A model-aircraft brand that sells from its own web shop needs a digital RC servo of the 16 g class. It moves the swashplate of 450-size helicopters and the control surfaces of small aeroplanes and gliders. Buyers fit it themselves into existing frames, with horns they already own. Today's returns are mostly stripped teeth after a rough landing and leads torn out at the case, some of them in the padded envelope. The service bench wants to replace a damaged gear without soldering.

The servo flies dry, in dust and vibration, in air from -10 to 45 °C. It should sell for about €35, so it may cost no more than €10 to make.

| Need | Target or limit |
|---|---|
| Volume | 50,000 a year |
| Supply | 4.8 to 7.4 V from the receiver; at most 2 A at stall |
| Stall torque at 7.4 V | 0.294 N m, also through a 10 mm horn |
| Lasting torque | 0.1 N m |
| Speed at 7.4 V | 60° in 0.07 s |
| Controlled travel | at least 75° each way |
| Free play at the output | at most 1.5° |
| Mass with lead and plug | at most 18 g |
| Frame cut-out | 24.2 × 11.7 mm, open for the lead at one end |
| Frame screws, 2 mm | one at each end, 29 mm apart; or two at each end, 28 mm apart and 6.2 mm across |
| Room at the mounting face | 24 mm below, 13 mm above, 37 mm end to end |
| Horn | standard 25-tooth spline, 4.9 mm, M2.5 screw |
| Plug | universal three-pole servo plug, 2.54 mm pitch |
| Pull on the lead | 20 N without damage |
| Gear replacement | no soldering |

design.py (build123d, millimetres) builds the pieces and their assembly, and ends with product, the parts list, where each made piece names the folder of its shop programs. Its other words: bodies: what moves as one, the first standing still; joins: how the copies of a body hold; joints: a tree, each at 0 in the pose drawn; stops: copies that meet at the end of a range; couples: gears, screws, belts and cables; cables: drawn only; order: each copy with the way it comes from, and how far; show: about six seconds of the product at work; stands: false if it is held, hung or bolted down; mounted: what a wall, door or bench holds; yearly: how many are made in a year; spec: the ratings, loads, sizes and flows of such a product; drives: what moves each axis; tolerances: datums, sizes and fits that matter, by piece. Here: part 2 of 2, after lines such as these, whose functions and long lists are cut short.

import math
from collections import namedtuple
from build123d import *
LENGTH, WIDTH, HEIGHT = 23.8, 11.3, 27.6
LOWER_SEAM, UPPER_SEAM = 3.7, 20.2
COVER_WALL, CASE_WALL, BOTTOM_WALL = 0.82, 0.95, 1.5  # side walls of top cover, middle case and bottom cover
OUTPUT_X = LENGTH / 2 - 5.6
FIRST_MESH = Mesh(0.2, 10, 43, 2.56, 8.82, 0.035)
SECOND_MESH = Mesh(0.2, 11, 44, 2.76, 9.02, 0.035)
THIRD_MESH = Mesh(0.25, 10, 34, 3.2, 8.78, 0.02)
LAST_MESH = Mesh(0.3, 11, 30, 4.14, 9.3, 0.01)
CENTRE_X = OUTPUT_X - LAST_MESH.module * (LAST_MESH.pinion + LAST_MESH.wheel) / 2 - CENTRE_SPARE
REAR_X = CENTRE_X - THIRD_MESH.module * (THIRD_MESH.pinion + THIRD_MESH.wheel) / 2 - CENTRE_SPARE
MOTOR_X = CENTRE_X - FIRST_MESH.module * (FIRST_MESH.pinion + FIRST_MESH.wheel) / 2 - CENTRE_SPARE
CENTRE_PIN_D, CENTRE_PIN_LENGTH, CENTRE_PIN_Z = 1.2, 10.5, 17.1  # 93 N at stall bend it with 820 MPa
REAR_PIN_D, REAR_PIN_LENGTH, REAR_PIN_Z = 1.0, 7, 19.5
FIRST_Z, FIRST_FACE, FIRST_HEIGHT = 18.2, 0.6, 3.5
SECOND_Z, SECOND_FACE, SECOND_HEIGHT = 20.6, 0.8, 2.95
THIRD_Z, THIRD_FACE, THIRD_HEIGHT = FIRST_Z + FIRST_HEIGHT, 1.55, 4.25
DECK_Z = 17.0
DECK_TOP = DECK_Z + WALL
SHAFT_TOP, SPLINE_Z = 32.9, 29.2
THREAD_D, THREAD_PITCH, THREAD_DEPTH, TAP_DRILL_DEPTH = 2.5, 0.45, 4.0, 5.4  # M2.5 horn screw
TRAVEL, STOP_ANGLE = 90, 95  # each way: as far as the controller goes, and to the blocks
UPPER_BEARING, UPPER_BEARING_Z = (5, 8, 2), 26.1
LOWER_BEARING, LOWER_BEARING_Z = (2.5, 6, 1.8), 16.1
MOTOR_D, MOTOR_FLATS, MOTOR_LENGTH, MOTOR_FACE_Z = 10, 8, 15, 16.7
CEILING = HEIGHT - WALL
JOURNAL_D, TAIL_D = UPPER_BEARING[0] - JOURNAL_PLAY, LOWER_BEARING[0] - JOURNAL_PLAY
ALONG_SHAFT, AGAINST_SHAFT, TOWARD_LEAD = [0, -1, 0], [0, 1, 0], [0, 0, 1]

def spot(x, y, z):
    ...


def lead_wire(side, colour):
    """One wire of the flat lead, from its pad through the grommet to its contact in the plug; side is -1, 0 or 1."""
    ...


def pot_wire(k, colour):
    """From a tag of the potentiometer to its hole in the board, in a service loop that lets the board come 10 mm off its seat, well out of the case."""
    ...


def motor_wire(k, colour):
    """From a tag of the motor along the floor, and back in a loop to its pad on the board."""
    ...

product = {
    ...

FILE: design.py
    "joints": [
        {"name": "output", "type": "hinge", "on": "case", "moves": "output", "at": spot(OUTPUT_X, 0, UPPER_BEARING_Z), "axis": ALONG_SHAFT, "range": [-TRAVEL, TRAVEL]},
        {"name": "third gear", "type": "hinge", "on": "case", "moves": "third gear", "at": spot(CENTRE_X, 0, THIRD_Z + THIRD_HEIGHT / 2), "axis": ALONG_SHAFT},
        {"name": "second gear", "type": "hinge", "on": "case", "moves": "second gear", "at": spot(REAR_X, 0, SECOND_Z + SECOND_HEIGHT / 2), "axis": ALONG_SHAFT},
        {"name": "first gear", "type": "hinge", "on": "case", "moves": "first gear", "at": spot(CENTRE_X, 0, FIRST_Z + FIRST_HEIGHT / 2), "axis": ALONG_SHAFT},
        {"name": "rotor", "type": "hinge", "on": "case", "moves": "rotor", "at": spot(MOTOR_X, 0, MOTOR_FACE_Z), "axis": ALONG_SHAFT},
    ],
    "stops": [{"joint": "output", "at": end, "between": ["Output shaft-1", "Middle case-1"]} for end in (-STOP_ANGLE, STOP_ANGLE)],
    "couples": [
        {"follows": "third gear", "drive": "output", "ratio": -LAST_MESH.wheel / LAST_MESH.pinion, "between": ["Third gear-1", "Output shaft-1"]},
        {"follows": "second gear", "drive": "third gear", "ratio": -THIRD_MESH.wheel / THIRD_MESH.pinion, "between": ["Second gear-1", "Third gear-1"]},
        {"follows": "first gear", "drive": "second gear", "ratio": -SECOND_MESH.wheel / SECOND_MESH.pinion, "between": ["First gear-1", "Second gear-1"]},
        {"follows": "rotor", "drive": "first gear", "ratio": -FIRST_MESH.wheel / FIRST_MESH.pinion, "between": ["Motor pinion-1", "First gear-1"]},
    ],
    # Holding the rated load leaves 0.5 W in the winding and moving it 1 W, for a rise of about 45 and 85 K.
    # The controller cuts the duty when the output is blocked for a second or the thermistor passes 80 C.
    "drives": [{"joint": "output", "by": ["Motor can-1", "Motor rotor-1"], "rated": 0.1, "peak": 0.294, "speed": 857, "brake": False}],
    # Rail VBAT: 4.8 to 7.4 V from the receiver by the red and brown wire, 1.85 A at stall; it feeds the H-bridge and the regulator.
    # Rail +3V3: from the regulator, 8 mA, for the controller, the potentiometer and the thermistor.
    # Motor: by two wires on an H-bridge of four MOSFETs (5 A), interlocked so that no state of its inputs shorts a leg.
    # Shunt: 0.02 Ohm in the bridge's return, to the controller's converter; the duty is trimmed to hold the motor to 1.85 A.
    # Potentiometer: three wires to the board; its wiper goes to the controller's converter.
    # Thermistor: behind the bridge, on the board whose edge is bedded on the motor's can in silicone; it goes to the converter too.
    # Command pulse: yellow wire, to a controller input. There is no brake, fan, fuse or stop button; cutting the supply stops the drive.
    "cables": [lead_wire(-1, "#f2c200"), lead_wire(0, "#e0402c"), lead_wire(1, "#7a3b2a"), pot_wire(0, "red"), pot_wire(1, "white"), pot_wire(2, "black"),
               motor_wire(0, "red"), motor_wire(1, "blue")],
    # Teeth and pins are greased. The potentiometer comes with its wires on, set to its middle, and is pushed onto the tail while the spline is held at neutral.
    # The wires and the lead, threaded through the grommet, are soldered while the board lies beside the case
    "order": [
        {"put": ["Middle case-1"]},
        {"put": ["Lower bearing inner ring-1", "Lower bearing outer ring-1"], "from": ALONG_SHAFT, "travel": 8},
        {"put": ["Centre pin-1", "Rear pin-1"], "from": ALONG_SHAFT, "travel": 8},
        {"group": "motor", "steps": [{"put": ["Motor can-1", "Motor rotor-1"]}, {"put": ["Motor pinion-1"], "from": ALONG_SHAFT, "travel": 4}]},
        {"put": ["@motor"], "from": AGAINST_SHAFT, "travel": 18},
        {"put": ["First gear-1"], "from": ALONG_SHAFT, "travel": 11},
        {"put": ["Second gear-1"], "from": ALONG_SHAFT, "travel": 9},
        {"put": ["Third gear-1"], "from": ALONG_SHAFT, "travel": 8},
        {"put": ["Output shaft-1"], "from": ALONG_SHAFT, "travel": 16},
        {"group": "top", "steps": [{"put": ["Top cover-1"]}, {"put": ["Upper bearing inner ring-1", "Upper bearing outer ring-1"], "from": AGAINST_SHAFT, "travel": 9}]},
        {"put": ["@top"], "from": ALONG_SHAFT, "travel": 15},
        {"put": ["Potentiometer-1", "Potentiometer shaft-1"], "from": AGAINST_SHAFT, "travel": 15},
        {"put": ["Control board-1"], "from": AGAINST_SHAFT, "travel": 7},
        {"put": ["Grommet-1"], "from": AGAINST_SHAFT, "travel": 6},
        {"group": "bottom", "steps": [{"put": ["Bottom cover-1"]}, {"put": ["Insulating pad-1"], "from": ALONG_SHAFT, "travel": 5}]},
        {"put": ["@bottom"], "from": AGAINST_SHAFT, "travel": 6},
        {"put": [f"Case screw-{k}" for k in range(1, 5)], "from": AGAINST_SHAFT, "travel": 26},
        {"put": ["Label-1"], "from": [1, 0, 0], "travel": 5},
        {"put": ["Plug housing-1", "Plug contact-1", "Plug contact-2", "Plug contact-3"], "from": [0, 0, 1], "travel": 5},
    ],
    "show": [{"move": {"output": 60}, "seconds": 1.2}, {"move": {"output": -60}, "seconds": 1.8}, {"move": {"output": 45}, "seconds": 1.2},
             {"move": {"output": -45}, "seconds": 1.0}, {"move": {"output": 0}, "seconds": 0.8}],
    # Bearing seats and pin sockets lie within 0.02 each way; the moulds are corrected after first samples.
    "tolerances": {
        "Middle case": {"datums": [[0, (WIDTH - CASE_WALL) / 2 + 0.1, UPPER_SEAM], [OUTPUT_X + LOWER_BEARING[1] / 2, 0, DECK_Z], [CENTRE_X, 0, DECK_TOP - 0.3]],
                        "features": [{"at": [x, 0, z + 0.5], "position": 0.04} for x, z in ((CENTRE_X, CENTRE_PIN_Z), (REAR_X, REAR_PIN_Z), (MOTOR_X, MOTOR_FACE_Z))]},
        "Top cover": {"datums": [[0, (WIDTH - COVER_WALL) / 2, UPPER_SEAM], [OUTPUT_X + UPPER_BEARING[1] / 2, 0, CEILING], [CENTRE_X, 0, CEILING]],
                      "features": [{"at": [x, 0, z], "position": 0.04} for x, z in ((CENTRE_X, CEILING), (REAR_X, CEILING - 1))]},
        "Output shaft": {"features": [{"at": [JOURNAL_D / 2, 0, CEILING], "size": "js6", "ra": 0.8}, {"at": [TAIL_D / 2, 0, DECK_Z], "size": "js6", "ra": 0.8}]},
    },
    "stands": False,
    "mounted": ["Top cover-1"],
    "spec": {"grams": 15.8, "volts": 7.4, "watts": 2.5, "mates": [["Output shaft-1", f"M{THREAD_D}"]],
             "loads": [{"joint": "output", "newton_metres": 0.294}, {"on": "Output shaft-1", "newtons": 29, "way": [1, 0, 0], "at": spot(OUTPUT_X, 0, SHAFT_TOP - 1)}]},
}
